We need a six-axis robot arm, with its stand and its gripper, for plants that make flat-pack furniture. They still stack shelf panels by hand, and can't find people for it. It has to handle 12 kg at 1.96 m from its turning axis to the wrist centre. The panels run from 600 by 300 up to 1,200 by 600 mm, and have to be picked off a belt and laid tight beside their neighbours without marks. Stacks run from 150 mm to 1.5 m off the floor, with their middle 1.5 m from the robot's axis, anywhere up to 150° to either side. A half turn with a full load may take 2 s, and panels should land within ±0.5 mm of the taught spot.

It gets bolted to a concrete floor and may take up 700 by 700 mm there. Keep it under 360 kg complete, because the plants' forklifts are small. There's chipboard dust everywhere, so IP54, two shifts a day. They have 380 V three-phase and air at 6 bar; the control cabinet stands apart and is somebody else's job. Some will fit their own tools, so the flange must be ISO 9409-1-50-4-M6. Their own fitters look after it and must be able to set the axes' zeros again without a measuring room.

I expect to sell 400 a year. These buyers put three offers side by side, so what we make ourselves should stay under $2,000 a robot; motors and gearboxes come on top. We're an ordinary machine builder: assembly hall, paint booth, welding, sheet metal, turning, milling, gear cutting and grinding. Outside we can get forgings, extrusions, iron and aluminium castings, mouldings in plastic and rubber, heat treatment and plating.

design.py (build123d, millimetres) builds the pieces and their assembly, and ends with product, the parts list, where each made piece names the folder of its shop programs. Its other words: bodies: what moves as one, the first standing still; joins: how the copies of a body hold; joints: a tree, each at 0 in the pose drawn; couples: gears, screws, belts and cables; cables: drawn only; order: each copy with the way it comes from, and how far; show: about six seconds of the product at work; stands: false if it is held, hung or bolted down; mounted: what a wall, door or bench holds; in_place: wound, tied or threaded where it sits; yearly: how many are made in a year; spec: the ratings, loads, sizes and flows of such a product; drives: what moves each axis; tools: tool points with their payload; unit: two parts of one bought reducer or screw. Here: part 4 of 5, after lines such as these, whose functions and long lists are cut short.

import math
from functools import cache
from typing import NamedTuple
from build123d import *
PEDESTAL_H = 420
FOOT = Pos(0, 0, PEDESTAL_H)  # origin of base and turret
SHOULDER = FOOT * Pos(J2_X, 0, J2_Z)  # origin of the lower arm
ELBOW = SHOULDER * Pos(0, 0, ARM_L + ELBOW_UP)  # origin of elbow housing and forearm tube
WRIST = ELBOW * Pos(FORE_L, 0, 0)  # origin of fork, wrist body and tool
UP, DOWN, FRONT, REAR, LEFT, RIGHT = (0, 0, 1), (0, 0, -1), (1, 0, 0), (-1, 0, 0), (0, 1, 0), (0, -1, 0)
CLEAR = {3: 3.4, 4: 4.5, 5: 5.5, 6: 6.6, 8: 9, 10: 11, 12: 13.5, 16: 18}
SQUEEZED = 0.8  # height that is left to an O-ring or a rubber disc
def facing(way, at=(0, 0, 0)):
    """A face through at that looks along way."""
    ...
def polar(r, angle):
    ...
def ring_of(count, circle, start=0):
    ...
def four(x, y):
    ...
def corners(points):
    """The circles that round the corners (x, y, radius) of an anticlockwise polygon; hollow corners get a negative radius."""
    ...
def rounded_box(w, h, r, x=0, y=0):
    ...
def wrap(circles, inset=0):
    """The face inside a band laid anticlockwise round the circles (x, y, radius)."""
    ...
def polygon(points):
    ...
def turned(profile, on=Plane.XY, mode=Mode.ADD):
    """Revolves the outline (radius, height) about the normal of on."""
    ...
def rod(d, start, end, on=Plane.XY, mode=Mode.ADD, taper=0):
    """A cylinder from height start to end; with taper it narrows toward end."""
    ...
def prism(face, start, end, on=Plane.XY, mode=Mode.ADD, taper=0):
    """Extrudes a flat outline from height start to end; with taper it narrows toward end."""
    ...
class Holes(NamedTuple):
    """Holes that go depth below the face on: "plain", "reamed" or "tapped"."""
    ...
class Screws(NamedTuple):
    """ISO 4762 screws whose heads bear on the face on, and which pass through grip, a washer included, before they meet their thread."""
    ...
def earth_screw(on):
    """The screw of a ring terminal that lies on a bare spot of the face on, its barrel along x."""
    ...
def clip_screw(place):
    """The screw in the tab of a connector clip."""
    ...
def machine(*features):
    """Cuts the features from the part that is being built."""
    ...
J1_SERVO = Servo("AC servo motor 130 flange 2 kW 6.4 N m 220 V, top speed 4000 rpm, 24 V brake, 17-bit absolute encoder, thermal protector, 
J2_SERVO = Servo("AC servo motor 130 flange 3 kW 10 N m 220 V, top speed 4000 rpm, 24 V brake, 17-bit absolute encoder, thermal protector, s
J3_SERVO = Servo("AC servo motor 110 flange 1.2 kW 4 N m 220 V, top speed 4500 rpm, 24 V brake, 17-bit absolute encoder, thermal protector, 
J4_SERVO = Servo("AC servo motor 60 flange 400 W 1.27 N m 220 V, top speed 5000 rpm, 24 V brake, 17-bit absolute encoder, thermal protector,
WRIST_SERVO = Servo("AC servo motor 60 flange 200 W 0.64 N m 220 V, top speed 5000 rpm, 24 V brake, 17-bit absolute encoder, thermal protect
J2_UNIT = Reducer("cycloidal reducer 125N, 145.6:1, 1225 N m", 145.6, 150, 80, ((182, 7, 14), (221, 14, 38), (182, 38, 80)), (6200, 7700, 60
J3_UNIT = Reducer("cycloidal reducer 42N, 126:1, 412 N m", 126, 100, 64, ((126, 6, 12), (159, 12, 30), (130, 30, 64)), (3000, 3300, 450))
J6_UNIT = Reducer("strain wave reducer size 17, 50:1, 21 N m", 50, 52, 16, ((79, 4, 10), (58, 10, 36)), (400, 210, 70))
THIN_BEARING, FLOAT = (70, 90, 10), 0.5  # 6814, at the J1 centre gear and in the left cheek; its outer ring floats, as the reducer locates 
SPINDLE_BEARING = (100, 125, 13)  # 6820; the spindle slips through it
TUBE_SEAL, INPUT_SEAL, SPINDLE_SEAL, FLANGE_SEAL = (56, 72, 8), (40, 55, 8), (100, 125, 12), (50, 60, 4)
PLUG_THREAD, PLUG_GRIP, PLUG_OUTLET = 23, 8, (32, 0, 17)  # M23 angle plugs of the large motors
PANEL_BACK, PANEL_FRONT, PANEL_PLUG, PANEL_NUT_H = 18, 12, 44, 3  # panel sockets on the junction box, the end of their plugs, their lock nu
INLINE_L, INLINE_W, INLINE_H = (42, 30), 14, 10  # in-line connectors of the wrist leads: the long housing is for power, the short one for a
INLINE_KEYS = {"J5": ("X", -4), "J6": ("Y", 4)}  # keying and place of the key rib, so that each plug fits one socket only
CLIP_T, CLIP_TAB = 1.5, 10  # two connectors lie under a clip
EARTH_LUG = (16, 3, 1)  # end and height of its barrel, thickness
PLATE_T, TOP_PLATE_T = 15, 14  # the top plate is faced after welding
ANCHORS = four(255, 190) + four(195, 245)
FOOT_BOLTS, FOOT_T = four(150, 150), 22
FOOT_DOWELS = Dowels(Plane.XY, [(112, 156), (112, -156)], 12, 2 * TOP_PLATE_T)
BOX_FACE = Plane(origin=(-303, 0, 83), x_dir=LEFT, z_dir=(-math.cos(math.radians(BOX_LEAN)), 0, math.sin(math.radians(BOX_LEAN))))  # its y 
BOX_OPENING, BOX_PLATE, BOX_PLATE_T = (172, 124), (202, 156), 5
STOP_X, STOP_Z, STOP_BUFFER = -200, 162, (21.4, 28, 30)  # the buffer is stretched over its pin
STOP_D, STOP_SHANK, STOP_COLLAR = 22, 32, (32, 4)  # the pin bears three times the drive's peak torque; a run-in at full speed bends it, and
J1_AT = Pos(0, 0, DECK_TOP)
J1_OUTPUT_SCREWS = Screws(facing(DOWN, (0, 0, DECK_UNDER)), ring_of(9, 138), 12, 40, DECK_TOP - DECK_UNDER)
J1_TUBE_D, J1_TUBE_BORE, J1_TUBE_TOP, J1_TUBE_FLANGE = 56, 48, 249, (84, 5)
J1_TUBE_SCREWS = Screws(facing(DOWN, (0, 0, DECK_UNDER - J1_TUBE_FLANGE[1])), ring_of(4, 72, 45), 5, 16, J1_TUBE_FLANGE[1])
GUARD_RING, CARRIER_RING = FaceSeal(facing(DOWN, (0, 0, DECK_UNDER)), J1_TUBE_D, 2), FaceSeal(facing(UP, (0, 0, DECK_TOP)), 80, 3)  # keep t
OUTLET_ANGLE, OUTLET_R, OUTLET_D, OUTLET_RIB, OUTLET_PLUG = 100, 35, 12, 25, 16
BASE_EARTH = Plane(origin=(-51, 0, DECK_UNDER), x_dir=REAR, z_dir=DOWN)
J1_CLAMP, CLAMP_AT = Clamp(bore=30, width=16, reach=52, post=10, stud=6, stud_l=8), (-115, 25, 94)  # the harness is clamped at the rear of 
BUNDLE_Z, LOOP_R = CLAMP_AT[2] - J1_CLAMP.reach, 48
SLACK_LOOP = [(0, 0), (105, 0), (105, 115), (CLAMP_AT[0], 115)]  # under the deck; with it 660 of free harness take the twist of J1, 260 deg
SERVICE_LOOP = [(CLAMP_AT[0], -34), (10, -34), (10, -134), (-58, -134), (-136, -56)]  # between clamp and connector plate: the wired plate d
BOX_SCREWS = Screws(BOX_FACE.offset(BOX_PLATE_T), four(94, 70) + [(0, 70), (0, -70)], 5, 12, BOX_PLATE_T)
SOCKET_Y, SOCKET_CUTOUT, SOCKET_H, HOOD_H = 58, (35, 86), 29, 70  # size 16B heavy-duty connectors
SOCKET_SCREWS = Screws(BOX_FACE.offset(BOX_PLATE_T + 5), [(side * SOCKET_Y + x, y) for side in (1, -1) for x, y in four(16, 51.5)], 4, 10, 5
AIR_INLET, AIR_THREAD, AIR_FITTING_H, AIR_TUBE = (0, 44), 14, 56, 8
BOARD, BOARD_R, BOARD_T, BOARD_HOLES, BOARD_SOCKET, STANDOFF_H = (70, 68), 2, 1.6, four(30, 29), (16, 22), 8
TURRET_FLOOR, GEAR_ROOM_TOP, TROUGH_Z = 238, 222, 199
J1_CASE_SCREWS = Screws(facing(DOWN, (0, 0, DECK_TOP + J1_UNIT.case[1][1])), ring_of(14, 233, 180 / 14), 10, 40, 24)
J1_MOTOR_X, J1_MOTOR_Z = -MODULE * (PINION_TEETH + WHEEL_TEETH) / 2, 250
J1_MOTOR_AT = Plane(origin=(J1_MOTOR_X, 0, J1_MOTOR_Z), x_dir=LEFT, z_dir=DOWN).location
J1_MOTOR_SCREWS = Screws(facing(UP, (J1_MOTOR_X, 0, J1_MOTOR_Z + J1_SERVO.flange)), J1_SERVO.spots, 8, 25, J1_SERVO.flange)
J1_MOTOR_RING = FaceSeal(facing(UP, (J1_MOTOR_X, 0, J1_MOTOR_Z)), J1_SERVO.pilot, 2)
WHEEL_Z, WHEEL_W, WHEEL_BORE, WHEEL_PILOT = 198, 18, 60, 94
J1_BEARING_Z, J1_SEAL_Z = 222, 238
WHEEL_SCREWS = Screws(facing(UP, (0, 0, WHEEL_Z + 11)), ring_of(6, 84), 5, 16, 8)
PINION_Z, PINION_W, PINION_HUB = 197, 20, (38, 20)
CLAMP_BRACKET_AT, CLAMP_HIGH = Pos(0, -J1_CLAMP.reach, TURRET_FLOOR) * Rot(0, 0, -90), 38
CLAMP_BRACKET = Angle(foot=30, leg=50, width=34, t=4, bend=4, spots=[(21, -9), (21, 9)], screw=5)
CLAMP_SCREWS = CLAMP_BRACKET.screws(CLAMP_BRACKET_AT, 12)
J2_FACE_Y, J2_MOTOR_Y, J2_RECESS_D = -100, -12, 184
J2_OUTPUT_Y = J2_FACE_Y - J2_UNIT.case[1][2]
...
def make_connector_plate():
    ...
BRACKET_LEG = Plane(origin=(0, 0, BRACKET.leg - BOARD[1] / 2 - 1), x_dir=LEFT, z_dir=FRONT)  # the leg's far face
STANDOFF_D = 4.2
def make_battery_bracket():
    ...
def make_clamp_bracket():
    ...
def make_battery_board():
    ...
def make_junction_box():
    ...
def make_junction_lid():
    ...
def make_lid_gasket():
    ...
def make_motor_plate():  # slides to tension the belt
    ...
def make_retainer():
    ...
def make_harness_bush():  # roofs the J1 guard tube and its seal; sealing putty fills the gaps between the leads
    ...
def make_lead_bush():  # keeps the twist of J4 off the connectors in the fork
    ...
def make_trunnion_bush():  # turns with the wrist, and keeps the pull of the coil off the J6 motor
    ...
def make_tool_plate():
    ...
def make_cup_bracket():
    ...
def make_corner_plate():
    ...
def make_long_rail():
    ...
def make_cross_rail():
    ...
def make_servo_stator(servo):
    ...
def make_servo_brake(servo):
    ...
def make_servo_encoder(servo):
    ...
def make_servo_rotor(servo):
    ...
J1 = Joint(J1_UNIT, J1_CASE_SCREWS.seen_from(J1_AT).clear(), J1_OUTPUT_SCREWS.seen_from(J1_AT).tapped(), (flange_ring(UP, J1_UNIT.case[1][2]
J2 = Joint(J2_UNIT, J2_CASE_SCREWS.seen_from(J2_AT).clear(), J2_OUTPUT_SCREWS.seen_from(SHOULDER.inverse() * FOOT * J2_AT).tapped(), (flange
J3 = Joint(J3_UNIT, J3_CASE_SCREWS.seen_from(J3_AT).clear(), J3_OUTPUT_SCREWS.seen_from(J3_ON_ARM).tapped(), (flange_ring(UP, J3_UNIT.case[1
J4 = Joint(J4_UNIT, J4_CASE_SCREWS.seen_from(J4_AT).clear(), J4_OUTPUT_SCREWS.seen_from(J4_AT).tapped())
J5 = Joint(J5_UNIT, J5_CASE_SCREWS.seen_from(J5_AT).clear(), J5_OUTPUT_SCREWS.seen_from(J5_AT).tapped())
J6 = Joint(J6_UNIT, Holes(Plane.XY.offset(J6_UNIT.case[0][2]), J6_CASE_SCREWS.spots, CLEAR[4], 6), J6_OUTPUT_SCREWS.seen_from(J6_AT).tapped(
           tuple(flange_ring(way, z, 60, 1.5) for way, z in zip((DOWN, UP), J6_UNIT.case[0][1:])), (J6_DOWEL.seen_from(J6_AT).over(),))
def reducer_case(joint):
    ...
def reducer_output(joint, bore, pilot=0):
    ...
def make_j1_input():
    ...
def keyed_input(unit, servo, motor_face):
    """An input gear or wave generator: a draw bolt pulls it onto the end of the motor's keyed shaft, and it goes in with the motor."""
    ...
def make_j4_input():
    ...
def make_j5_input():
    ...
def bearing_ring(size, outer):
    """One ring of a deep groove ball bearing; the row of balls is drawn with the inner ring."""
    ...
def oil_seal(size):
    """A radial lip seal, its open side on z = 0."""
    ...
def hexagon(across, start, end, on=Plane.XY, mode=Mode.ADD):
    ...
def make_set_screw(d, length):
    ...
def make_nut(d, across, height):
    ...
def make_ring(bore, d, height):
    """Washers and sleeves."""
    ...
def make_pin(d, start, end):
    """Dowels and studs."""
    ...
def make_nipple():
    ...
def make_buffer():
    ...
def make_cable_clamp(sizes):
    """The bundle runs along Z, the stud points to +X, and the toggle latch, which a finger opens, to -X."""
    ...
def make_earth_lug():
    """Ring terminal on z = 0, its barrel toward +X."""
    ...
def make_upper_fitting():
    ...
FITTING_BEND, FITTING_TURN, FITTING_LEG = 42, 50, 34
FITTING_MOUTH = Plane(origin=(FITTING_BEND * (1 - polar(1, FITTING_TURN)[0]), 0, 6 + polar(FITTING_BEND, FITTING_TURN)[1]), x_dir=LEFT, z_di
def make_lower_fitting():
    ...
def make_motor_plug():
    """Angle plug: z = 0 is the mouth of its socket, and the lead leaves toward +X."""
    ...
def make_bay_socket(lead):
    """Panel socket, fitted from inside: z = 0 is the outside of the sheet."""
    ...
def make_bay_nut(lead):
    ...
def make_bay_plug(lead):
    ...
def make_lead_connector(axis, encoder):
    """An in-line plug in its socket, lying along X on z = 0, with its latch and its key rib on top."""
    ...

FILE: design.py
def make_connector_clip():
    """It spans two connectors; its tab points to +Y."""
    half, high = INLINE_W, INLINE_H
    out, top, end = half + CLIP_T, high + CLIP_T, half + CLIP_T + CLIP_TAB
    with BuildPart() as clip:
        prism(polygon([(-out, 0), (-half, 0), (-half, high), (half, high), (half, 0), (end, 0), (end, CLIP_T), (out, CLIP_T), (out, top), (-out, top)]), -6, 6, Plane.YZ)
        machine(clip_screw(Location()).clear())
    return clip.part


def make_clinch_nut():
    with BuildPart() as nut:
        turned([(2, -0.9), (CLINCH_HOLE / 2, -0.9), (CLINCH_HOLE / 2, 0), (3.95, 0), (3.95, 2), (2, 2)])
    return nut.part


def make_socket():
    """Bulkhead housing with its insert and locking levers, standing on the connector plate."""
    with BuildPart() as socket:
        prism(wrap(rounded_box(43, 113, 5)), 0, 5)
        prism(wrap(rounded_box(43, 93, 5)), 5, SOCKET_H)
        prism(wrap(rounded_box(SOCKET_CUTOUT[0] - 1, SOCKET_CUTOUT[1] - 8, 3)), -12, SOCKET_H + 10)
        machine(Holes(Plane.XY.offset(5), four(16, 51.5), CLEAR[4], 5))
        for side in (1, -1):
            for end in (1, -1):
                prism(wrap(corners([(end * y, z, 3) for y, z in ((12, 10), (44, 14), (44, 42), (20, 46))[::end]])), side * 21.8, side * 24, Plane.YZ)
                rod(8, side * 20, side * 25, facing(FRONT, (0, end * 22, 18)))
    return socket.part


def make_hood():
    """Plug with its cable gland on top, on the socket's rim."""
    with BuildPart() as hood:
        prism(wrap(corners([(-46.5, 0, 1), (46.5, 0, 1), (46.5, HOOD_H - 22, 10), (10, HOOD_H - 10, 20), (-46.5, HOOD_H, 10)])), -21.5, 21.5, Plane.YZ)
        chamfer([e for e in hood.edges() if abs(e.center().X) > 21], 0.8)
        turned([(0, 40), (16, 40), (16, HOOD_H + 6), (13, HOOD_H + 12), (0, HOOD_H + 12)], facing(UP, (0, -20, 0)))
        prism(wrap(rounded_box(SOCKET_CUTOUT[0] - 0.9, SOCKET_CUTOUT[1] - 7.9, 3)), 0, 10.1, mode=Mode.SUBTRACT)
    return hood.part


def make_air_fitting():
    """Straight push-in bulkhead fitting for 8 mm tube, M14 x 1."""
    with BuildPart() as fitting:
        turned([(0, -11), (AIR_THREAD / 2, -11), (AIR_THREAD / 2, 34), (5.5, 35), (7, 36), (7, 52), (5, 53), (6.5, 54), (6.5, AIR_FITTING_H), (0, AIR_FITTING_H)])
        hexagon(17, 0, 7)
        rod(AIR_TUBE + 0.2, -11, AIR_FITTING_H, mode=Mode.SUBTRACT)
    return fitting.part


def make_cup():
    r = CUP_D / 2
    with BuildPart() as cup:
        turned([(r, 0), (r, 1.2), (12.5, 11), (12.5, CUP_H - 2), (10.5, CUP_H), (5, CUP_H), (5, CUP_H - 5), (7, CUP_H - 5), (7, CUP_H - 8), (3, CUP_H - 8), (3, 9), (10, 8.5), (r - 2, 0)])
    return cup.part


def make_stem():
    """Hollow M10 stem with a collar for the cup, from the cup's lip upward."""
    with BuildPart() as stem:
        turned([(2, CUP_H - 8), (7, CUP_H - 8), (7, CUP_H - 5), (5, CUP_H - 5), (5, CUP_H), (7, CUP_H), (7, CUP_H + 3), (4, CUP_H + 3), (4, 38), (5, 38), (5, STEM_TOP - CUP_Z), (2.5, STEM_TOP - CUP_Z), (2.5, STEM_TOP - CUP_Z - 8), (2, STEM_TOP - CUP_Z - 8)])
    return stem.part


def make_tee():
    """Push-in branch tee for 6 mm tube, M5; its run lies along X."""
    high = TEE_Z - STEM_TOP
    with BuildPart() as tee:
        turned([(0, -5), (2.5, -5), (2.5, 0), (4.5, 0), (4.5, high), (0, high)])
        hexagon(10, 0, 4)
        turned([(0, -TEE_L / 2), (5.5, -TEE_L / 2), (5.5, -TEE_L / 2 + 2), (6, -TEE_L / 2 + 3), (6, TEE_L / 2 - 3), (5.5, TEE_L / 2 - 2), (5.5, TEE_L / 2), (0, TEE_L / 2)], facing(FRONT, (0, 0, high)))
        rod(6, -TEE_L / 2, TEE_L / 2, facing(FRONT, (0, 0, high)), Mode.SUBTRACT)
        rod(2.5, -5, high, mode=Mode.SUBTRACT)
    return tee.part


def make_tee_plug():
    with BuildPart() as plug:
        turned([(0, -12), (2.6, -12), (3.02, -11), (3.02, 0), (4, 0), (4, 6), (0, 6)])
    return plug.part


EJECTOR_AT = Pos(EJECTOR_X, -RAIL_Y - RAIL / 2 - EJECTOR[1] / 2, EJECTOR_Z)
EJECTOR_PORT = Holes(facing(UP, (-28, 0, EJECTOR[2] / 2)), [(0, 0)], 5, 6, "tapped")


def make_ejector():
    """Vacuum ejector with its inlet fitting behind and its caged silencer in front."""
    length, depth, height = EJECTOR
    bore = facing(FRONT, (0, 0, -3))
    with BuildPart() as ejector:
        Box(length, depth, height)
        chamfer(ejector.edges(), 0.6)
        hexagon(20, -length / 2, -length / 2 - 18, bore)
        rod(16, -length / 2 - 18, -length / 2 - 28, bore)
        hexagon(20, length / 2, length / 2 + 6, bore)
        rod(25, length / 2 + 6, length / 2 + 76, bore)
        for x in (6, 26, 46, 66):
            rod(29, length / 2 + x, length / 2 + x + (10 if x == 66 else 4), bore)
        for spot in ring_of(6, 25):
            rod(4, length / 2 + 7, length / 2 + 70, facing(FRONT, (0, spot[0], spot[1] - 3)))
        rod(8.2, -length / 2 - 28, -22, bore, Mode.SUBTRACT)
        rod(4, -4, height / 2, facing(UP, (-28, 0, 0)), Mode.SUBTRACT)
        machine(EJECTOR_PORT, EJECTOR_SCREWS.seen_from(EJECTOR_AT).clear(sink=8))
    return ejector.part


def make_slot_nut():
    """M6 nut for slot 8; z = 0 bears behind the lips, the slot runs along X."""
    with BuildPart() as nut:
        prism(polygon([(-7.5, 0), (-7.5, -1.5), (-4.3, -4.8), (4.3, -4.8), (7.5, -1.5), (7.5, 0), (3.9, 0), (3.9, 1.2), (-3.9, 1.2), (-3.9, 0)]), -8, 8, Plane.YZ)
        rod(6, -5, 2, mode=Mode.SUBTRACT)
    return nut.part


# ================================================================ places
J1_ROTOR_AT = FOOT * J1_MOTOR_AT * Rot(0, 0, -90)  # key toward the rear
PINION_AT = FOOT * Pos(J1_MOTOR_X, 0, PINION_Z) * Rot(0, 0, 180)
J2_INPUT_AT, J3_INPUT_AT = FOOT * J2_AT * Rot(0, 0, 180), ELBOW * J3_AT * Rot(0, 0, -90)  # keyways on the motors' keys
J6_INPUT_AT = WRIST * J6_AT * Rot(0, 0, 180)
SMALL_MOTORS = [ELBOW * J4_MOTOR_AT, WRIST * J5_MOTOR_AT]
WRIST_MOTORS = [WRIST * J5_MOTOR_AT, WRIST * J6_MOTOR_AT]
MOTOR_PULLEYS = [place * Pos(0, 0, PULLEY_LIFT) for place in SMALL_MOTORS]
J4_BELT_AT = ELBOW * J4_LINE.location * Pos(0, 0, PULLEY_LIFT)
J5_BELT_AT = WRIST * facing(RIGHT, (0, -BELT_FLOOR - PULLEY_LIFT, 0)).location * Rot(0, 0, 180)
J5_PULLEY_AT = J5_BELT_AT * Pos(0, 0, PULLEY_W) * Rot(180, 0, 0)
BOX_LID = FOOT * BOX_FACE.location
SOCKETS = [BOX_LID * Pos(side * SOCKET_Y, 0, BOX_PLATE_T) for side in (-1, 1)]  # power and brakes; encoders
BOARD_AT = FOOT * BRACKET_PLACE * BRACKET_LEG.location * Pos(0, 0, STANDOFF_H)
BOARD_SCREWS = Screws(Plane.XY.offset(BOARD_T), BOARD_HOLES, 3, 6, BOARD_T)
FOOT_SCREWS = Screws(facing(UP, (0, 0, FOOT_T + 3)), FOOT_BOLTS, 16, 60, FOOT_T + TOP_PLATE_T + 3)
THIN_BEARINGS = [FOOT * Pos(0, 0, J1_BEARING_Z), WRIST * facing(LEFT, (0, J5_BEARING_Y, 0)).location]
SPINDLE_BEARING_AT = ELBOW * ALONG.offset(J4_BEARING_X).location

PANEL_SOCKETS = {lead: ELBOW * facing(LEFT, (x, BAY_Y[1] + HOOD_T, BAY_SOCKET_Z)).location for lead, (x, _, _) in BAY_SOCKETS.items()}
LARGE_MOTORS = {"J1": (FOOT * J1_MOTOR_AT, J1_SERVO, (FRONT, FRONT)), "J2": (FOOT * J2_MOTOR_AT, J2_SERVO, (UP, UP)), "J3": (ELBOW * J3_MOTOR_AT, J3_SERVO, (DOWN, FRONT))}  # and the ways that their leads leave
POWER_PLUGS, ENCODER_PLUGS = ({axis: frame * Plane(servo.socket(encoder), ways[encoder], LEFT).location for axis, (frame, servo, ways) in LARGE_MOTORS.items()} for encoder in (False, True))
CLIPS = [ELBOW * place for place in BAY_CLIPS] + [WRIST * place for place in FORK_CLIPS]
EARTHS = [frame * on.location for frame, on in ((FOOT, BASE_EARTH), (SHOULDER, ARM_EARTH), (ELBOW, BAY_EARTHS[0]), (ELBOW, BAY_EARTHS[1]), (ELBOW, HOOD_EARTH))]
UPPER_FITTING = ELBOW * facing(RIGHT, UPPER_FITTING_AT).location
LOWER_FITTING = FOOT * facing(RIGHT, LOWER_FITTING_AT).location
AIR_FITTINGS = [BOX_LID * Pos(*AIR_INLET, BOX_PLATE_T), WRIST * Pos(AIR_OUTLET_AT)]
CUPS = [WRIST * Pos(x, y, CUP_Z) for x, y in CUP_SPOTS]
TEES = [WRIST * Pos(x, y, STEM_TOP) for x, y in CUP_SPOTS] + [WRIST * EJECTOR_AT * EJECTOR_PORT.on.location]
SLOT_NUTS = [place * Pos(0, 0, -screws.grip - RAIL_LIP) for screws in (RAIL_SCREWS, TAB_SCREWS, EJECTOR_SCREWS, CORNER_SCREWS) for place in screws.places(WRIST)]
SLOT_NUTS[-4:] = [place * Rot(0, 0, 90) for place in SLOT_NUTS[-4:]]  # in the cross rails
CLAMPS = [FOOT * Plane(origin=(*CLAMP_AT[:2], BUNDLE_Z), x_dir=UP, z_dir=LEFT).location, FOOT * CLAMP_BRACKET_AT * Pos(-J1_CLAMP.reach, 0, CLAMP_HIGH)]
ARM_LINE = SHOULDER * ARM_INSIDE.location * Pos(0, 0, ARM_CLAMP.reach) * Rot(0, 90, 0)  # the harness runs up its z, and its x points at the spine


def set_screw_at(hole, frame, sunk):
    return frame * hole.on.location * Pos(0, 0, -sunk)


def connector_places(axis, encoder):
    """Of a wrist lead's two connectors: in the junction bay, on the elbow, and under the left cover, on the fork."""
    k, aside = list(INLINE_KEYS).index(axis), (0.5 - encoder) * INLINE_W
    return BAY_CLIPS[k] * Pos(0, aside), FORK_CLIPS[k] * Pos(0, -aside)


def lead_connectors(axis, encoder):
    return [frame * place * make_lead_connector(axis, encoder) for frame, place in zip((ELBOW, WRIST), connector_places(axis, encoder))]


def hole_places(holes, frame):
    return [frame * hole.on.location for hole in holes]


if __name__ == "__main__":
    assembly = Compound(children=[
        Location() * make_floor_plate(),  # Floor plate-1
        Pos(0, 0, PLATE_T) * make_column(),  # Column-1
        Pos(0, 0, PEDESTAL_H - TOP_PLATE_T) * make_top_plate(),  # Top plate-1
        *FOOT_DOWELS.copies(FOOT),  # Foot dowel
        *[Pos(x, y, 55) * make_pin(16, -55, 0) for x, y in ANCHORS],  # Anchor stud
        *[Pos(x, y, PLATE_T) * make_ring(17, 30, 3) for x, y in ANCHORS],  # Anchor washer
        *[Pos(x, y, PLATE_T + 3) * make_nut(16, 24, 14.8) for x, y in ANCHORS],  # Anchor nut
        FOOT * make_base(),  # Base-1
        *[FOOT * Pos(mouth) * make_set_screw(10, 10) for mouth in BASE_FIXTURE_HOLES.mouths],  # Deck plug
        FOOT * J1_OUTLET.on.location * make_set_screw(OUTLET_PLUG, OUTLET_PLUG),  # Drain plug-1
        *[place * make_earth_lug() for place in EARTHS],  # Earth lug
        *[screw for place in EARTHS for screw in earth_screw(Plane.XY).copies(place)],  # Earth screw
        EARTHS[-1] * facing(DOWN, (0, 0, -HOOD_T)).location * make_nut(6, 10, 5.2),  # Earth nut-1
        *[FOOT * Pos(x, y, FOOT_T) * make_ring(17, 30, 3) for x, y in FOOT_BOLTS],  # Foot washer
        *FOOT_SCREWS.copies(FOOT),  # Foot screw
        *[FOOT * Pos(x, y, -TOP_PLATE_T - 14.8) * make_nut(16, 24, 14.8) for x, y in FOOT_BOLTS],  # Foot nut
        FOOT * Pos(STOP_X, 0, STOP_Z) * make_stop_pin(),  # Stop pin-1
        FOOT * Pos(STOP_X, 0, STOP_Z + STOP_COLLAR[1]) * make_ring(*STOP_BUFFER),  # J1 buffer-1
        BOX_LID * make_connector_plate(),  # Connector plate-1
        *BOX_SCREWS.copies(FOOT),  # Connector plate screw
        SOCKETS[0] * make_socket(),  # Socket-1
        SOCKETS[1] * make_socket(),  # Signal socket-1
        SOCKETS[0] * Pos(0, 0, SOCKET_H) * make_hood(),  # Plug-1
        SOCKETS[1] * Pos(0, 0, SOCKET_H) * make_hood(),  # Signal plug-1
        *SOCKET_SCREWS.copies(FOOT),  # Socket screw
        *[place * make_air_fitting() for place in AIR_FITTINGS],  # Air fitting
        AIR_FITTINGS[0] * Pos(0, 0, -BOX_PLATE_T - 4) * make_nut(AIR_THREAD, 17, 4),  # Air fitting nut-1
        FOOT * BRACKET_PLACE * make_battery_bracket(),  # Battery bracket-1
        *BRACKET_SCREWS.copies(FOOT),  # Bracket screw
        *[BOARD_AT * Pos(x, y, -STANDOFF_H) * make_ring(3, STANDOFF_D, STANDOFF_H) for x, y in BOARD_HOLES],  # Standoff
        BOARD_AT * make_battery_board(),  # Battery board-1
        *BOARD_SCREWS.copies(BOARD_AT),  # Board screw
        FOOT * J1_AT * reducer_case(J1),  # J1 reducer case-1
        FOOT * J1_AT * reducer_output(J1, 73),  # J1 reducer carrier-1
        FOOT * J1_AT * make_j1_input(),  # J1 reducer sun-1
        J1.o_rings[0].copy(FOOT * J1_AT),  # J1 O-ring-1
        CARRIER_RING.copy(FOOT),  # Carrier O-ring-1
        GUARD_RING.copy(FOOT),  # Guard O-ring-1
        J1_MOTOR_RING.copy(FOOT),  # Motor O-ring-1
        *J1_OUTPUT_SCREWS.copies(FOOT),  # J1 output screw
        *J1_CASE_SCREWS.copies(FOOT),  # J1 case screw
        FOOT * J1_GUARD_AT * make_j1_guard(),  # J1 guard tube-1
        *J1_TUBE_SCREWS.copies(FOOT),  # J1 guard screw
        FOOT * Pos(0, 0, WHEEL_Z) * make_centre_gear(),  # Centre gear-1
        *WHEEL_SCREWS.copies(FOOT),  # Centre gear screw
        *[place * bearing_ring(THIN_BEARING, False) for place in THIN_BEARINGS],  # Thin bearing inner
        *[place * bearing_ring(THIN_BEARING, True) for place in THIN_BEARINGS],  # Thin bearing outer
        FOOT * Pos(0, 0, J1_SEAL_Z) * oil_seal(TUBE_SEAL),  # J1 seal-1
        FOOT * make_turret(),  # Turret-1
        FOOT * J1_MOTOR_AT * make_servo_stator(J1_SERVO),  # J1 stator-1
        FOOT * J1_MOTOR_AT * make_servo_brake(J1_SERVO),  # J1 brake-1
        FOOT * J1_MOTOR_AT * make_servo_encoder(J1_SERVO),  # J1 encoder-1
        J1_ROTOR_AT * make_servo_rotor(J1_SERVO),  # J1 rotor-1
        *J1_MOTOR_SCREWS.copies(FOOT),  # J1 motor screw
        PINION_AT * make_pinion(),  # Pinion-1
        set_screw_at(PINION_SET, PINION_AT, 0) * make_set_screw(5, 8),  # Pinion set screw-1
        FOOT * CLAMP_BRACKET_AT * make_clamp_bracket(),  # Clamp bracket-1
        *CLAMP_SCREWS.copies(FOOT),  # Clamp bracket screw
        *[place * make_cable_clamp(J1_CLAMP) for place in CLAMPS],  # Cable clamp
        CLAMPS[1] * ALONG.offset(J1_CLAMP.reach + CLAMP_BRACKET.t).location * make_nut(6, 10, 3),  # Clamp nut-1
        FOOT * Pos(0, 0, J1_MOTOR_Z) * make_harness_bush(),  # Harness bush-1
        FOOT * Pos(EYE_AT) * make_set_screw(10, 10),  # Eye plug-1
        *[place * make_set_screw(10, 10) for place in hole_places((J1_GREASE, J1_VENT, J2_GREASE), FOOT) + hole_places([J3_GREASE], ELBOW)],  # Grease plug
        LOWER_FITTING * make_lower_fitting(),  # Lower conduit fitting-1
        FOOT * J2_AT * reducer_case(J2),  # J2 reducer case-1
        FOOT * J2_AT * reducer_output(J2, 6),  # J2 reducer carrier-1
        J2_INPUT_AT * keyed_input(J2_UNIT, J2_SERVO, J2_MOTOR_Y - J2_OUTPUT_Y),  # J2 input gear-1
        J2.o_rings[0].copy(FOOT * J2_AT),  # J2 O-ring-1
        *[frame * face.offset(y).location * oil_seal(INPUT_SEAL) for frame, face, y in ((FOOT, J2_FACE, J2_SEAL_Y), (ELBOW, J3_FACE, J3_SEAL_Y))],  # Input seal
        *J2_CASE_SCREWS.copies(FOOT),  # J2 case screw
        FOOT * J2_MOTOR_AT * make_servo_stator(J2_SERVO),  # J2 stator-1
        FOOT * J2_MOTOR_AT * make_servo_brake(J2_SERVO),  # J2 brake-1
        FOOT * J2_MOTOR_AT * make_servo_encoder(J2_SERVO),  # J2 encoder-1
        FOOT * J2_MOTOR_AT * make_servo_rotor(J2_SERVO),  # J2 rotor-1
        *J2_MOTOR_SCREWS.copies(FOOT),  # J2 motor screw
        *J2_SERVO.draw_bolt.copies(FOOT * J2_MOTOR_AT) + J3_SERVO.draw_bolt.copies(ELBOW * J3_MOTOR_AT),  # Draw bolt
        *J2_SERVO.draw_bolt.washers(FOOT * J2_MOTOR_AT) + J3_SERVO.draw_bolt.washers(ELBOW * J3_MOTOR_AT),  # Draw bolt seal
        *[place * make_motor_plug() for place in POWER_PLUGS.values()],  # Power plug
        *[place * make_motor_plug() for place in ENCODER_PLUGS.values()],  # Encoder plug
        SHOULDER * make_lower_arm(),  # Lower arm-1
        *[ring.copy(SHOULDER) for ring in ARM_RINGS],  # Arm O-ring
        *J2_OUTPUT_SCREWS.copies(SHOULDER),  # J2 output screw
        *J3_OUTPUT_SCREWS.copies(SHOULDER),  # J3 output screw
        *J3_DOWELS.copies(SHOULDER),  # J3 dowel
        *[place * make_nipple() for place in hole_places(ARM_NIPPLES, SHOULDER)],  # Grease nipple
        *[place * make_buffer() for place in hole_places(ARM_BUFFERS, SHOULDER)],  # Arm buffer
        *[ARM_LINE * Pos(0, 0, z) * make_cable_clamp(ARM_CLAMP) for z in ARM_CLAMP_HEIGHTS],  # Arm clamp
        *[ARM_LINE * Pos(0, 0, z) * make_cable_clamp(CONDUIT_HOLDER) for z in HOLDER_HEIGHTS],  # Conduit holder
        ELBOW * J3_AT * reducer_case(J3),  # J3 reducer case-1
        ELBOW * J3_AT * reducer_output(J3, 6),  # J3 reducer carrier-1
        J3_INPUT_AT * keyed_input(J3_UNIT, J3_SERVO, J3_MOTOR_Y - J3_OUTPUT_Y),  # J3 input gear-1
        J3.o_rings[0].copy(ELBOW * J3_AT),  # J3 O-ring-1
        *J3_CASE_SCREWS.copies(ELBOW),  # J3 case screw
        ELBOW * make_elbow_housing(),  # Elbow housing-1
        *lead_connectors("J5", False),  # J5 power lead connector
        *lead_connectors("J5", True),  # J5 encoder lead connector
        *lead_connectors("J6", False),  # J6 power lead connector
        *lead_connectors("J6", True),  # J6 encoder lead connector
        *[place * make_connector_clip() for place in CLIPS],  # Connector clip
        *[screw for place in CLIPS for screw in clip_screw(Location()).copies(place)],  # Clip screw
        ELBOW * J3_MOTOR_AT * make_servo_stator(J3_SERVO),  # J3 stator-1
        ELBOW * J3_MOTOR_AT * make_servo_brake(J3_SERVO),  # J3 brake-1
        ELBOW * J3_MOTOR_AT * make_servo_encoder(J3_SERVO),  # J3 encoder-1
        ELBOW * J3_MOTOR_AT * make_servo_rotor(J3_SERVO),  # J3 rotor-1
        *J3_MOTOR_SCREWS.copies(ELBOW),  # J3 motor screw
        ELBOW * J4_AT * reducer_case(J4),  # J4 reducer case-1
        ELBOW * J4_AT * reducer_output(J4, J4_TUBE_D + 2),  # J4 reducer output-1
        ELBOW * J4_AT * make_j4_input(),  # J4 wave generator-1
        *J4_CASE_SCREWS.copies(ELBOW),  # J4 case screw
        *J4_OUTPUT_SCREWS.copies(ELBOW),  # J4 output screw
        SPINDLE_BEARING_AT * bearing_ring(SPINDLE_BEARING, False),  # Spindle bearing inner-1
        SPINDLE_BEARING_AT * bearing_ring(SPINDLE_BEARING, True),  # Spindle bearing outer-1
        SPINDLE_BEARING_AT * Pos(0, 0, SPINDLE_BEARING[2]) * oil_seal(SPINDLE_SEAL),  # Spindle seal-1
        ELBOW * ALONG.location * make_spindle(),  # Spindle-1
        ELBOW * J4_GUARD_AT * make_j4_guard(),  # J4 guard tube-1
        *J4_TUBE_SCREWS.copies(ELBOW),  # J4 guard screw
        SMALL_MOTORS[0] * make_servo_stator(J4_SERVO),  # J4 stator-1
        SMALL_MOTORS[0] * make_servo_brake(J4_SERVO),  # J4 brake-1
        SMALL_MOTORS[0] * make_servo_encoder(J4_SERVO),  # J4 encoder-1
        SMALL_MOTORS[0] * make_servo_rotor(J4_SERVO),  # J4 rotor-1
        *[place * Rot(0, 0, turn) * make_motor_plate() for place, turn in zip(SMALL_MOTORS, (0, 90))],  # Motor plate
        *[screw for place in SMALL_MOTORS for screw in PLATE_MOTOR_SCREWS.copies(place)],  # Small motor screw
        *J4_PLATE_SCREWS.copies(ELBOW) + J5_PLATE_SCREWS.copies(WRIST),  # Motor plate screw
        *[place * make_motor_pulley() for place in MOTOR_PULLEYS],  # Motor pulley
        ELBOW * J4_PULLEY_AT * make_j4_pulley(),  # J4 pulley-1
        J5_PULLEY_AT * make_j5_pulley(),  # J5 pulley-1
        *[set_screw_at(MOTOR_PULLEY.holes, place, MOTOR_PULLEY.radius - MOTOR_PULLEY.bore / 2 - 8) * make_set_screw(3, 8) for place in MOTOR_PULLEYS],  # Pulley set screw
        set_screw_at(J5_PULLEY.holes, J5_PULLEY_AT, J5_PULLEY.radius - J5_PULLEY.bore / 2 - 8) * make_set_screw(3, 8),  # Pulley set screw-3
        *J4_PULLEY_SCREWS.copies(ELBOW),  # J4 pulley screw
        J4_BELT_AT * belt(J4_PULLEY, J4_CENTRES),  # J4 belt-1
        J5_BELT_AT * belt(J5_PULLEY, J5_CENTRES),  # J5 belt-1
        ELBOW * J4_LINE.location * make_rear_cover(),  # Rear cover-1
        *REAR_SCREWS.copies(ELBOW),  # Rear cover screw
        ELBOW * make_junction_box(),  # Junction box-1
        *BAY_SCREWS[0].copies(ELBOW) + BAY_SCREWS[1].copies(ELBOW),  # Junction box screw
        UPPER_FITTING * make_upper_fitting(),  # Upper conduit fitting-1
        UPPER_FITTING * Pos(0, 0, GLAND_INSERT[0]) * make_ring(ARM_CLAMP.bore, FITTING_BORE, GLAND_INSERT[1]),  # Gland insert-1
        UPPER_FITTING * Pos(0, 0, -HOOD_T - 6) * make_nut(FITTING_THREAD, 42, 6),  # Fitting nut-1
        PANEL_SOCKETS["J4 power"] * make_bay_socket("J4 power"),  # J4 power bay socket-1
        PANEL_SOCKETS["J4 power"] * make_bay_nut("J4 power"),  # J4 power bay nut-1
        PANEL_SOCKETS["J4 power"] * make_bay_plug("J4 power"),  # J4 power bay plug-1
        PANEL_SOCKETS["J4 encoder"] * make_bay_socket("J4 encoder"),  # J4 encoder bay socket-1
        PANEL_SOCKETS["J4 encoder"] * make_bay_nut("J4 encoder"),  # J4 encoder bay nut-1
        PANEL_SOCKETS["J4 encoder"] * make_bay_plug("J4 encoder"),  # J4 encoder bay plug-1
        PANEL_SOCKETS["J3 power"] * make_bay_socket("J3 power"),  # J3 power bay socket-1
        PANEL_SOCKETS["J3 power"] * make_bay_nut("J3 power"),  # J3 power bay nut-1
        PANEL_SOCKETS["J3 power"] * make_bay_plug("J3 power"),  # J3 power bay plug-1
        PANEL_SOCKETS["J3 encoder"] * make_bay_socket("J3 encoder"),  # J3 encoder bay socket-1
        PANEL_SOCKETS["J3 encoder"] * make_bay_nut("J3 encoder"),  # J3 encoder bay nut-1
        PANEL_SOCKETS["J3 encoder"] * make_bay_plug("J3 encoder"),  # J3 encoder bay plug-1

        *[ELBOW * Pos(BAY_MIDDLE) * facing(DOWN, (x, y, HOOD_TOP - HOOD_T)).location * make_clinch_nut() for x, y in LID_SPOTS],  # Lid nut
        ELBOW * LID_AT * Pos(0, 0, -(1 + SQUEEZED) * GASKET_T / 2) * make_lid_gasket(),  # Lid gasket-1
        ELBOW * LID_AT * make_junction_lid(),  # Junction lid-1
        *LID_SCREWS.copies(ELBOW),  # Lid screw
        ELBOW * make_forearm_tube(),  # Forearm tube-1
        *ROOT_SCREWS.copies(ELBOW),  # Root screw
        *ROOT_SCREWS.washers(ELBOW),  # Root washer
        *NECK_SCREWS.copies(ELBOW),  # Neck screw
        *NECK_SCREWS.washers(ELBOW),  # Neck washer
        *ROOT_DOWEL.copies(ELBOW) + NECK_DOWEL.copies(ELBOW),  # Forearm dowel
        WRIST * make_fork(),  # Fork-1
        WRIST * ALONG.offset(FORK_FROM + (NECK_PILOT_L + FORK_PILOT_DEPTH - BUSH_T) / 2).location * Rot(0, 0, 90) * make_lead_bush(),  # Lead bush-1
        *[place * make_servo_stator(WRIST_SERVO) for place in WRIST_MOTORS],  # Wrist stator
        *[place * make_servo_brake(WRIST_SERVO) for place in WRIST_MOTORS],  # Wrist brake
        *[place * make_servo_encoder(WRIST_SERVO) for place in WRIST_MOTORS],  # Wrist encoder
        *[place * make_servo_rotor(WRIST_SERVO) for place in WRIST_MOTORS],  # Wrist rotor
        WRIST * J5_AT * reducer_case(J5),  # J5 reducer case-1
        WRIST * J5_AT * reducer_output(J5, 0),  # J5 reducer output-1
        WRIST * J5_AT * Rot(0, 0, 180) * make_j5_input(),  # J5 wave generator-1
        *J5_CASE_SCREWS.copies(WRIST),  # J5 case screw
        *J5_OUTPUT_SCREWS.copies(WRIST),  # J5 output screw
        WRIST * facing(RIGHT, (0, -CHEEK_OUT, 0)).location * make_right_cover(),  # Right cover-1
        WRIST * facing(LEFT, (0, CHEEK_OUT, 0)).location * make_left_cover(),  # Left cover-1
        *COVER_SCREWS[0].copies(WRIST) + COVER_SCREWS[1].copies(WRIST),  # Side cover screw
        WRIST * make_wrist_body(),  # Wrist body-1
        WRIST * facing(LEFT).location * make_trunnion(),  # Trunnion-1
        *TRUNNION_SCREWS.copies(WRIST),  # Trunnion screw
        WRIST * facing(LEFT, (0, TRUNNION_BUSH_Y, 0)).location * make_trunnion_bush(),  # Trunnion bush-1
        WRIST * facing(LEFT, (0, LEAD_FLOOR, 0)).location * make_retainer(),  # Bearing retainer-1
        *RETAINER_SCREWS.copies(WRIST),  # Retainer screw
        WRIST * make_j6_mount(),  # J6 mount-1
        *MOUNT_SCREWS.copies(WRIST),  # Mount screw
        *J6_MOTOR_SCREWS.copies(WRIST),  # J6 motor screw
        WRIST * J6_AT * reducer_case(J6),  # J6 reducer case-1
        WRIST * J6_AT * reducer_output(J6, 0, FLANGE_PILOT),  # J6 reducer output-1
        J6_INPUT_AT * keyed_input(J6_UNIT, WRIST_SERVO, J6_MOTOR_Z - J6_OUTPUT_Z),  # J6 wave generator-1
        *WRIST_SERVO.draw_bolt.copies(WRIST_MOTORS[1]),  # J6 draw bolt
        *[ring.copy(WRIST * J6_AT) for ring in J6.o_rings],  # J6 O-ring
        J6_MOTOR_RING.copy(WRIST),  # J6 motor O-ring-1
        WRIST * make_seal_cap(),  # Seal cap-1
        WRIST * Pos(0, 0, CAP_UNDER + FLANGE_SEAL[2]) * Rot(180, 0, 0) * oil_seal(FLANGE_SEAL),  # Flange seal-1
        *J6_CASE_SCREWS.copies(WRIST),  # J6 case screw
        WRIST * make_tool_flange(),  # Tool flange-1
        *J6_OUTPUT_SCREWS.copies(WRIST),  # J6 output screw
        *J6_DOWEL.copies(WRIST),  # J6 dowel
        *TOOL_DOWEL.copies(WRIST) + PLATE_DOWELS.copies(WRIST),  # Dowel
        WRIST * make_adapter(),  # Adapter-1
        WRIST * Pos(0, 0, RAIL_TOP) * make_tool_plate(),  # Tool plate-1
        *TOOL_SCREWS.copies(WRIST),  # Tool screw
        *[WRIST * Pos(0, y, RAIL_TOP - RAIL / 2) * make_long_rail() for y in (-RAIL_Y, RAIL_Y)],  # Long rail
        *[WRIST * Pos(x, 0, RAIL_TOP - RAIL / 2) * Rot(0, 0, 90) * make_cross_rail() for x in (-CROSS_X, CROSS_X)],  # Cross rail
        *[WRIST * Pos(x, y, TAB_Z) * Rot(0, 0, 180 * (y < 0)) * make_corner_plate() for x, y in four(CROSS_X, CUP_Y)],  # Corner plate
        *CORNER_SCREWS.copies(WRIST),  # Corner screw
        *[place * make_slot_nut() for place in SLOT_NUTS],  # Slot nut
        *RAIL_SCREWS.copies(WRIST),  # Rail screw
        *[WRIST * Pos(x, y, TAB_Z) * Rot(0, 0, 180 * (y < 0)) * make_cup_bracket() for x, y in CUP_SPOTS],  # Cup bracket
        *TAB_SCREWS.copies(WRIST),  # Cup bracket screw
        *[place * make_cup() for place in CUPS],  # Cup
        *[place * make_stem() for place in CUPS],  # Stem
        *[WRIST * Pos(x, y, z) * make_nut(10, 16, 5) for z in (TAB_Z - 5, TAB_Z + TAB_T) for x, y in CUP_SPOTS],  # Stem nut
        *[place * make_tee() for place in TEES],  # Tee
        *[place * facing(FRONT, (TEE_L / 2, 0, TEE_Z - STEM_TOP)).location * make_tee_plug() for place in TEES[3:5]],  # Tee plug
        WRIST * EJECTOR_AT * make_ejector(),  # Ejector-1
        *EJECTOR_SCREWS.copies(WRIST),  # Ejector screw
    ])


# ================================================================ cables
def spot(frame, *point):
    return (frame * Pos(*point)).position


def stretch(body, frame, *points):
    """Corners (x, y, z, and a bend radius if it isn't the least) of a cable's way on one body."""
    return [(body, spot(frame, *p[:3]), p[3] if len(p) > 3 else 0) for p in points]


def beside(way, shift):
    """The way of one lead in a bundle, which starts at shift from the bundle's middle."""
    out = [(way[0][0], way[0][1] + shift, 0)]
    for before, (body, here, radius), after in zip(way, way[1:], way[2:] + [None]):
        coming = (here - before[1]).normalized()
        going = (after[1] - here).normalized() if after else coming
        mitre = (coming + going).normalized()
        inward = shift.dot(going) / (coming.cross(going).length or 1)
        out.append((body, here + shift - coming * (shift.dot(mitre) / coming.dot(mitre)), radius and radius - inward))
        shift -= mitre * (2 * shift.dot(mitre))
    return out


def cable(d, finish, way):
    """Rounds the corners of a way."""
    through = [(way[0][0], way[0][1], (way[1][1] - way[0][1]).normalized())]
    for before, (body, here, radius), after in zip(way, way[1:], way[2:]):
        coming, going = (here - before[1]).normalized(), (after[1] - here).normalized()
        radius, turn = max(radius or 3.2 * d, 3 * d), math.radians(coming.get_angle(going))
        reach = radius * math.tan(turn / 2)
        middle = [(body, here + (going - coming).normalized() * (radius / math.cos(turn / 2) - radius), (coming + going).normalized())] if turn > 0.9 else []
        for point in [(body, here - coming * reach, coming), *middle, (body, here + going * reach, going)]:
            if (point[1] - through[-1][1]).dot(through[-1][2]) > 3:
                through.append(point)
    last = (way[-1][0], way[-1][1], (way[-1][1] - way[-2][1]).normalized())
    through = through[: len(through) - ((last[1] - through[-1][1]).dot(last[2]) < 3)] + [last]
    return {"d": d, "finish": finish, "through": [[body, [round(v, 1) for v in point], [round(v, 3) for v in along]] for body, point, along in through]}


def plugged(body, plug, run):
    """The last straight into an angle plug."""
    x, y, z = PLUG_OUTLET
    return stretch(body, plug, (x + run, y, z), (x, y, z))


def flying(body, frame, servo, encoder, run):
    """The first straight of a small motor's own lead."""
    x, y, z = servo.socket(encoder)
    return stretch(body, frame, (x, y, z), (x, y + run, z))


LOOP_WAY = stretch("turret", FOOT, (0, 0, TURRET_FLOOR + CLAMP_HIGH + J1_CLAMP.width)) + stretch("base", FOOT, *((x, y, BUNDLE_Z, LOOP_R) for x, y in SLACK_LOOP + SERVICE_LOOP))


def through_j1(x, y):
    """Round the service loop, through the lower clamp, round the slack loop, up the guard tube, and through the harness bush and the upper clamp at x, y."""
    *loop, top = beside(LOOP_WAY, Vector(x, y, 0))[::-1]
    return [*loop, *stretch("turret", FOOT, (x, y, J1_TUBE_TOP)), top]


def from_socket(side, pin):
    """The encoder leads, on the left, go round the battery board."""
    round_board = stretch("base", FOOT, (-192, 34, BUNDLE_Z + 4 - 0.6 * pin)) if side > 0 else []
    return stretch("base", BOX_LID, (side * SOCKET_Y, pin, BOX_PLATE_T - 12), (side * SOCKET_Y, pin, -36)) + round_board


def up_the_arm(*heights):
    return stretch("lower arm", ARM_LINE, *((0, 0, z) for z in heights))


MOUTH, HELD = LOWER_FITTING * FITTING_MOUTH.location, CONDUIT_HOLDER.width / 2 + 4
J2_CONDUIT = (stretch("turret", MOUTH, (0, 0, 8), (0, 0, 84, 130)) + stretch("turret", FOOT, (50, -224, 298, 128)) + stretch("turret", ARM_LINE, (0, 0, -130, 128))
              + up_the_arm(HOLDER_HEIGHTS[0] - HELD, HOLDER_HEIGHTS[0] + HELD))
J3_CONDUIT = (up_the_arm(HOLDER_HEIGHTS[1] - HELD) + stretch("lower arm", ARM_LINE, (0, 0, HOLDER_HEIGHTS[1] + 100, 126))
              + stretch("elbow", ELBOW, (UPPER_FITTING_AT[0], -338, UPPER_FITTING_AT[2], 126)) + stretch("elbow", UPPER_FITTING, (0, 0, GLAND_L)))
TRUNK_WAY = (stretch("turret", FOOT, (0, 0, 270), (0, 0, LOWER_FITTING_AT[2]), (0, -72, LOWER_FITTING_AT[2]), (LOWER_FITTING_AT[0], -72, LOWER_FITTING_AT[2]))
             + stretch("turret", LOWER_FITTING, (0, 0, 6 + FITTING_BEND * math.tan(math.radians(FITTING_TURN / 2)), FITTING_BEND)) + J2_CONDUIT[1:-1] + J3_CONDUIT[1:-1] + stretch("elbow", UPPER_FITTING, (0, 0, -12)))
# In each conduit the leads are laid up in two full turns round the air tube, so that a bend lengthens none of them; they are drawn straight
RING_R, EARTH_PLACE, CONDUIT_PLACES = 8.6, 0, {"J3": (241, 285), "J4": (156, 197), "J5": (115, 75), "J6": (326, 34)}  # degrees round the air tube
GUARD_PLACES = {"J5": ((0, 1), (-1, 0)), "J6": ((0, -1), (1, 0))}  # round the air tube in the J4 guard tube


def through_conduit(angle, r=RING_R):
    """From over the upper clamp of J1 to the junction bay on the elbow."""
    return beside(TRUNK_WAY, Vector(polar(r, angle)))[1:]


def through_j4(lane, row, tier, hole):
    """From a lane of the bay round inside the rear cover, down the J4 guard tube and through a hole of the lead bush."""
    y, z, high = row * BUNDLE_ROW, tier * BUNDLE_ROW, BAY_FLOOR + INLINE_H / 2
    return (stretch("elbow", ELBOW, (ELBOW_REAR - 9, lane, high), (-156, 0.8 * lane, high - 3), (-182, (lane + y) / 2, 42), (-182, y, z))
            + stretch("forearm", ELBOW, *((TUBE_TO + x, 0, hole * BUSH_ROW) for x in (-40, 24))))


def wrist_lead(axis, encoder, arriving):
    """A lead of J5 or J6 in its three lengths: from the base to its connector in the junction bay, on to its connector under the left cover, and on to its motor."""
    side, length = (1 if axis == "J5" else -1), INLINE_L[encoder]
    in_bay, in_fork = connector_places(axis, encoder)
    bay, fork = in_bay.position.Y, in_fork.position.Z
    z, y = BAY_FLOOR + INLINE_H / 2, LEAD_FLOOR + INLINE_H / 2
    main = arriving + stretch("elbow", ELBOW, (UPPER_FITTING_AT[0], bay, z), (BAY_CLIP[0] + length / 2, bay, z))
    forearm = (stretch("elbow", ELBOW, (BAY_CLIP[0] - length / 2, bay, z)) + through_j4(bay, *GUARD_PLACES[axis][encoder], side * (1 + encoder))
               + stretch("forearm", WRIST, (-235, 40, fork), (-180, 44, fork), (-146, y, fork), (FORK_CLIP[0] - length / 2, y, fork)))
    if axis == "J5":  # up through the window, and round over the connectors
        _, _, out = flying("forearm", J5_MOTOR_AT, WRIST_SERVO, encoder, 0)[0][1]
        own = (flying("forearm", WRIST_MOTORS[0], WRIST_SERVO, encoder, 22)
               + stretch("forearm", WRIST, (-210, 44, out), (-170, 44, out), (-150, 81, out), (-100, 81, fork - 38), (-56, 81, fork - 38), (-56, y, fork)))
    else:
        level, r = COIL_Y[encoder], COIL_R
        own = flying("wrist", WRIST_MOTORS[1], WRIST_SERVO, encoder, level - WRIST_SERVO.socket(encoder)[1])
        own += (stretch("wrist", WRIST, (-WRIST_SERVO.socket(encoder)[0], level, 3 - r))
                + stretch("forearm", WRIST, (-r - 2, level, 3 - r), (-r - 2, level, r, r), (r, level, r, r), (r, level, -r - 2, r), (-36, level, -r - 2), (-66, y, fork)))
    return [main, forearm, own + stretch("forearm", WRIST, (FORK_CLIP[0] + length / 2, y, fork))]


def elbow_lead(lead, arriving, onward):
    """A lead of J3 or J4 in its two lengths: from the base to its socket on the junction box, and from the plug there to its motor."""
    place = PANEL_SOCKETS[lead]
    return [arriving + stretch("elbow", place, (0, 0, -HOOD_T - PANEL_BACK - 16), (0, 0, -HOOD_T - PANEL_BACK)), stretch("elbow", place, (0, 0, PANEL_PLUG), (0, 0, PANEL_PLUG + 20)) + onward]


def from_lug(body, place, run):
    end, high, _ = EARTH_LUG
    return stretch(body, place, (end, 0, high), (end + run, 0, high))


def cables():
    black, air, earth = "black rubber", "#e8e4d0 plastic", "#a8c020 plastic"
    leads = [cable(CONDUIT_D, "black plastic", way) for way in (J2_CONDUIT, J3_CONDUIT)]
    for encoder, kind, side, plugs in ((False, "power", -1, POWER_PLUGS), (True, "encoder", 1, ENCODER_PLUGS)):
        risen = {axis: from_socket(side, 12 * k - 30) + through_j1(*pair[encoder][1:]) for k, (axis, pair) in enumerate(LEADS.items())}
        arriving = {axis: risen[axis] + through_conduit(places[encoder]) for axis, places in CONDUIT_PLACES.items()}
        j1 = [(-2, 14, 330), (-42, 56, 348)] if encoder else [(-7.5, 5.5, 400), (-26, 74, 400)]
        j2 = [(40, 14, 384), (128, 16, 384), (128, 70, 370), (170, 120, 300)] if encoder else [(34, 14, 372), (118, 14, 372)]
        j3 = [(12, 224, 10), (0, 212, -50)] if encoder else [(6, 202, 10), (0, 196, -56), (-86, 172, -92)]
        ways = {
            "J1": [risen["J1"] + stretch("turret", FOOT, *j1) + plugged("turret", plugs["J1"], 24 if encoder else 42)],
            "J2": [risen["J2"] + stretch("turret", FOOT, *j2) + plugged("turret", plugs["J2"], 22 if encoder else 42)],
            "J3": elbow_lead(f"J3 {kind}", arriving["J3"], stretch("elbow", ELBOW, *j3) + plugged("elbow", plugs["J3"], 28)),
            "J4": elbow_lead(f"J4 {kind}", arriving["J4"], stretch("elbow", ELBOW, (BAY_SOCKETS[f"J4 {kind}"][0], 138, 56)) + flying("elbow", SMALL_MOTORS[0], J4_SERVO, encoder, 22)[::-1]),
            "J5": wrist_lead("J5", encoder, arriving["J5"]),
            "J6": wrist_lead("J6", encoder, arriving["J6"]),
        }
        leads += [cable(LEADS[axis][encoder][0], black, way) for axis, lengths in ways.items() for way in lengths]
    # back-up supply from the battery board to the encoder socket
    leads.append(cable(3, "red plastic", stretch("base", BOARD_AT, (*BOARD_SOCKET, 9), (*BOARD_SOCKET, 40)) + stretch("base", BOX_LID, (SOCKET_Y - 10, 8, -45), (SOCKET_Y - 10, 0, BOX_PLATE_T - 12))))
    # air: base inlet to the fork, then to the ejector; vacuum from tee to tee to all eight cups
    inlet = stretch("base", AIR_FITTINGS[0], (0, 0, -11), (0, 0, -30)) + stretch("base", FOOT, (-200, 0, 22)) + through_j1(*AIR_PLACE) + through_conduit(0, 0)[:-1]
    bay = stretch("elbow", ELBOW, (UPPER_FITTING_AT[0], 0, UPPER_FITTING_AT[2]), (-56, 0, BAY_FLOOR + INLINE_H / 2))
    leads.append(cable(AIR_TUBE, air, inlet + bay + through_j4(0, 0, 0, 0) + stretch("forearm", WRIST, (AIR_OUTLET_AT[0], 0, 20), (*AIR_OUTLET_AT[:2], AIR_OUTLET_AT[2] - 11))))
    loop = stretch("forearm", WRIST, (*AIR_OUTLET_AT[:2], AIR_OUTLET_AT[2] + AIR_FITTING_H), (-196, -4, 322, 52)) + stretch("flange", WRIST, (30, -185, -70, 70), (-120, -128, -143, 90), (-242, -124, -143, 44), (-242, -134, -50, 44), (-135, -146, -50, 70), (-62, -158, -154, 32))
    leads.append(cable(AIR_TUBE, air, loop + stretch("flange", WRIST * EJECTOR_AT, (-EJECTOR[0] / 2 - 28, 0, -3))))
    leads.append(cable(2, "white plastic", stretch("flange", WRIST, (-186, -140, -54), (-182, -136, RAIL_TOP))))  # a tie holds the tube's loop to the rail
    chain = [TEES[k] for k in (4, 5, 6, 7, 0, 1, 8, 2, 3)]
    for k, (first, second) in enumerate(zip(chain, chain[1:])):
        out, into = (-1 if k < 4 else 1), (1 if k < 3 else -1)
        a, b = (spot(tee, way * TEE_L / 2, 0, TEE_Z - STEM_TOP) for tee, way in ((first, out), (second, into)))
        arch = [((a + b) / 2 + Vector(0, 0, 24 if k in (1, 3) else 10), 40)] if k not in (5, 6) else []
        run = 25 if out == into else 16
        leads.append(cable(6, air, [("flange", p, r) for p, r in [(a, 0), (a + Vector(out * run, 0, 0), 0), *arch, (b + Vector(into * run, 0, 0), 0), (b, 0)]]))
    # earth: from the power socket's earth contact to the base; from the elbow to the junction box, and back down the J3 conduit and through both clamps to the lower arm
    over_loop = stretch("base", FOOT, *((x, y, BUNDLE_Z + 20) for x, y in [(CLAMP_AT[0], 0), *SERVICE_LOOP]), (-190, -66, 66))
    leads.append(cable(EARTH_LEAD, earth, from_lug("base", EARTHS[0], 8) + over_loop + stretch("base", BOX_LID, (-SOCKET_Y, -37, -30), (-SOCKET_Y, -37, BOX_PLATE_T - 12))))
    leads.append(cable(EARTH_LEAD, earth, from_lug("elbow", EARTHS[2], 12) + from_lug("elbow", EARTHS[4], 30)[::-1]))
    (_, held, _), *upward = through_conduit(EARTH_PLACE)[-4:]
    past_holder = stretch("lower arm", ARM_LINE, *((26, 20, HOLDER_HEIGHTS[0] + z) for z in (-40, 20))) + [("lower arm", held + ARM_SLOPE * 58, 0)]
    leads.append(cable(EARTH_LEAD, earth, from_lug("lower arm", EARTHS[1], 6) + past_holder + upward + from_lug("elbow", EARTHS[3], 14)[::-1]))
    # floor cables from the two plugs toward the cabinet
    for plug, y in zip(SOCKETS, (-30, 60)):
        leads.append(cable(20, "grey rubber", stretch("base", plug, (0, -20, SOCKET_H + HOOD_H + 12), (0, -20, 190, 70)) + stretch("base", Location(), (-560, y + 80, 330, 150), (-500, y + 200, 10, 110), (-380, y + 460, 10))))
    # and the air supply between them
    leads.append(cable(AIR_TUBE, air, stretch("base", AIR_FITTINGS[0], (0, 0, AIR_FITTING_H), (0, 0, 110, 50)) + stretch("base", Location(), (-480, 70, 330, 150), (-470, 200, 4, 110), (-380, 475, 4))))
    return leads


# ================================================================ product
BLUE, BLACK = "#0f5fdc paint", "black paint"
MADE = {  # the foundry delivers the A356 castings heat treated to T6
    "Floor plate": ("mild steel S235", BLACK), "Column": ("mild steel S235", BLACK), "Top plate": ("mild steel S235", BLACK),
    "Base": ("ductile iron", BLUE), "Turret": ("ductile iron", BLUE), "Lower arm": ("ductile iron", BLUE),
    "Elbow housing": ("aluminium A356", BLUE), "Rear cover": ("aluminium A356", BLUE), "Forearm tube": ("aluminium A356", BLUE), "Fork": ("aluminium A356", BLUE),
    "Right cover": ("aluminium A356", BLUE), "Left cover": ("aluminium A356", BLUE), "Wrist body": ("aluminium A356", BLUE),
    "Connector plate": ("mild steel S235", "zinc steel"), "Battery bracket": ("steel DC01", "zinc steel"), "Battery board": ("FR4", "green plastic"), "Junction box": ("steel DC01", BLACK),
    "J1 guard tube": ("steel C45", "blackened steel"), "J4 guard tube": ("acetal (POM)", "white plastic"), "Centre gear": ("case-hardening steel 16MnCr5", "steel"), "Pinion": ("case-hardening steel 16MnCr5", "steel"),
    "Spindle": ("steel C45", BLUE), "Motor plate": ("mild steel S235", "zinc steel"), "Motor pulley": ("aluminium 6061-T6", "aluminium"), "J4 pulley": ("aluminium 6061-T6", "aluminium"), "J5 pulley": ("aluminium 6061-T6", "aluminium"),
    "Trunnion": ("steel C45", "blackened steel"), "Bearing retainer": ("mild steel S235", "zinc steel"), "J6 mount": ("aluminium 6061-T6", BLUE), "Seal cap": ("aluminium 6061-T6", BLUE),
    "Tool flange": ("alloy steel 42CrMo4", BLUE), "Adapter": ("aluminium 6061-T6", BLUE), "Tool plate": ("aluminium 6061-T6", "aluminium"), "Cup bracket": ("aluminium 5052-H32", "aluminium"),
    "Long rail": ("aluminium 6063-T6", "aluminium"), "Cross rail": ("aluminium 6063-T6", "aluminium"), "Corner plate": ("aluminium 5052-H32", "aluminium"), "Clamp bracket": ("mild steel S235", "zinc steel"),
    "Harness bush": ("rubber", "black rubber"), "Lead bush": ("rubber", "black rubber"), "Trunnion bush": ("rubber", "black rubber"), "Lid gasket": ("rubber", "black rubber"),
    "Junction lid": ("steel DC01", BLACK), "Stop pin": ("alloy steel 42CrMo4", "blackened steel"),
}

SCREW_SETS = {  # name: screws, number of sets
    "Foot screw": (FOOT_SCREWS, 1), "Connector plate screw": (BOX_SCREWS, 1), "Socket screw": (SOCKET_SCREWS, 1), "Bracket screw": (BRACKET_SCREWS, 1), "Board screw": (BOARD_SCREWS, 1), "Earth screw": (earth_screw(Plane.XY), len(EARTHS)),
    "J1 output screw": (J1_OUTPUT_SCREWS, 1), "J1 case screw": (J1_CASE_SCREWS, 1), "J1 guard screw": (J1_TUBE_SCREWS, 1), "Centre gear screw": (WHEEL_SCREWS, 1), "J1 motor screw": (J1_MOTOR_SCREWS, 1), "Clamp bracket screw": (CLAMP_SCREWS, 1),
    "J2 case screw": (J2_CASE_SCREWS, 1), "J2 motor screw": (J2_MOTOR_SCREWS, 1), "J2 output screw": (J2_OUTPUT_SCREWS, 1), "J3 output screw": (J3_OUTPUT_SCREWS, 1), "J3 case screw": (J3_CASE_SCREWS, 1), "J3 motor screw": (J3_MOTOR_SCREWS, 1),
    "J4 case screw": (J4_CASE_SCREWS, 1), "J4 output screw": (J4_OUTPUT_SCREWS, 1), "J4 guard screw": (J4_TUBE_SCREWS, 1), "J4 pulley screw": (J4_PULLEY_SCREWS, 1), "Small motor screw": (PLATE_MOTOR_SCREWS, 2), "Motor plate screw": (J4_PLATE_SCREWS, 2),
    "Rear cover screw": (REAR_SCREWS, 1), "Junction box screw": (BAY_SCREWS[0], 2), "Root screw": (ROOT_SCREWS, 1), "Neck screw": (NECK_SCREWS, 1), "J5 case screw": (J5_CASE_SCREWS, 1), "J5 output screw": (J5_OUTPUT_SCREWS, 1),
    "Side cover screw": (COVER_SCREWS[0], 2), "Trunnion screw": (TRUNNION_SCREWS, 1), "Retainer screw": (RETAINER_SCREWS, 1), "Mount screw": (MOUNT_SCREWS, 1), "J6 motor screw": (J6_MOTOR_SCREWS, 1),
    "J6 case screw": (J6_CASE_SCREWS, 1), "J6 output screw": (J6_OUTPUT_SCREWS, 1), "Tool screw": (TOOL_SCREWS, 1), "Corner screw": (CORNER_SCREWS, 1), "Rail screw": (RAIL_SCREWS, 1), "Cup bracket screw": (TAB_SCREWS, 1), "Ejector screw": (EJECTOR_SCREWS, 1),
    "Draw bolt": (J2_SERVO.draw_bolt, 2), "J6 draw bolt": (WRIST_SERVO.draw_bolt, 1), "Lid screw": (LID_SCREWS, 1), "Clip screw": (clip_screw(Location()), len(CLIPS)),
}
DOWELS = {"Foot dowel": FOOT_DOWELS, "J3 dowel": J3_DOWELS, "Forearm dowel": ROOT_DOWEL, "J6 dowel": J6_DOWEL, "Dowel": TOOL_DOWEL}
PAINTED_OVER = ("J2 case screw", "J2 output screw", "J3 case screw", "J3 output screw", "Root screw", "Neck screw")
COUNTS = {name: sets * len(screws.spots) for name, (screws, sets) in SCREW_SETS.items()} | {
    "Anchor stud": 8, "Anchor washer": 8, "Anchor nut": 8, "Foot washer": 4, "Foot nut": 4, "Standoff": 4, "Grease nipple": 2, "Arm buffer": 4, "Conduit holder": 2, "Arm clamp": 2, "Root washer": len(ROOT_SCREWS.spots), "Neck washer": len(NECK_SCREWS.spots),
    "Deck plug": 4, "Arm O-ring": 2, "J6 O-ring": 2, "Foot dowel": 2, "J3 dowel": 2, "Forearm dowel": 2, "Dowel": 3, "Earth lug": len(EARTHS), "Lid nut": 4, "Connector clip": len(CLIPS),
    "Long rail": 2, "Cross rail": 2, "Corner plate": 4, "Tee plug": 2, "Slot nut": len(SLOT_NUTS), "Cup bracket": 8, "Cup": 8, "Stem": 8, "Stem nut": 16, "Tee": len(TEES)}
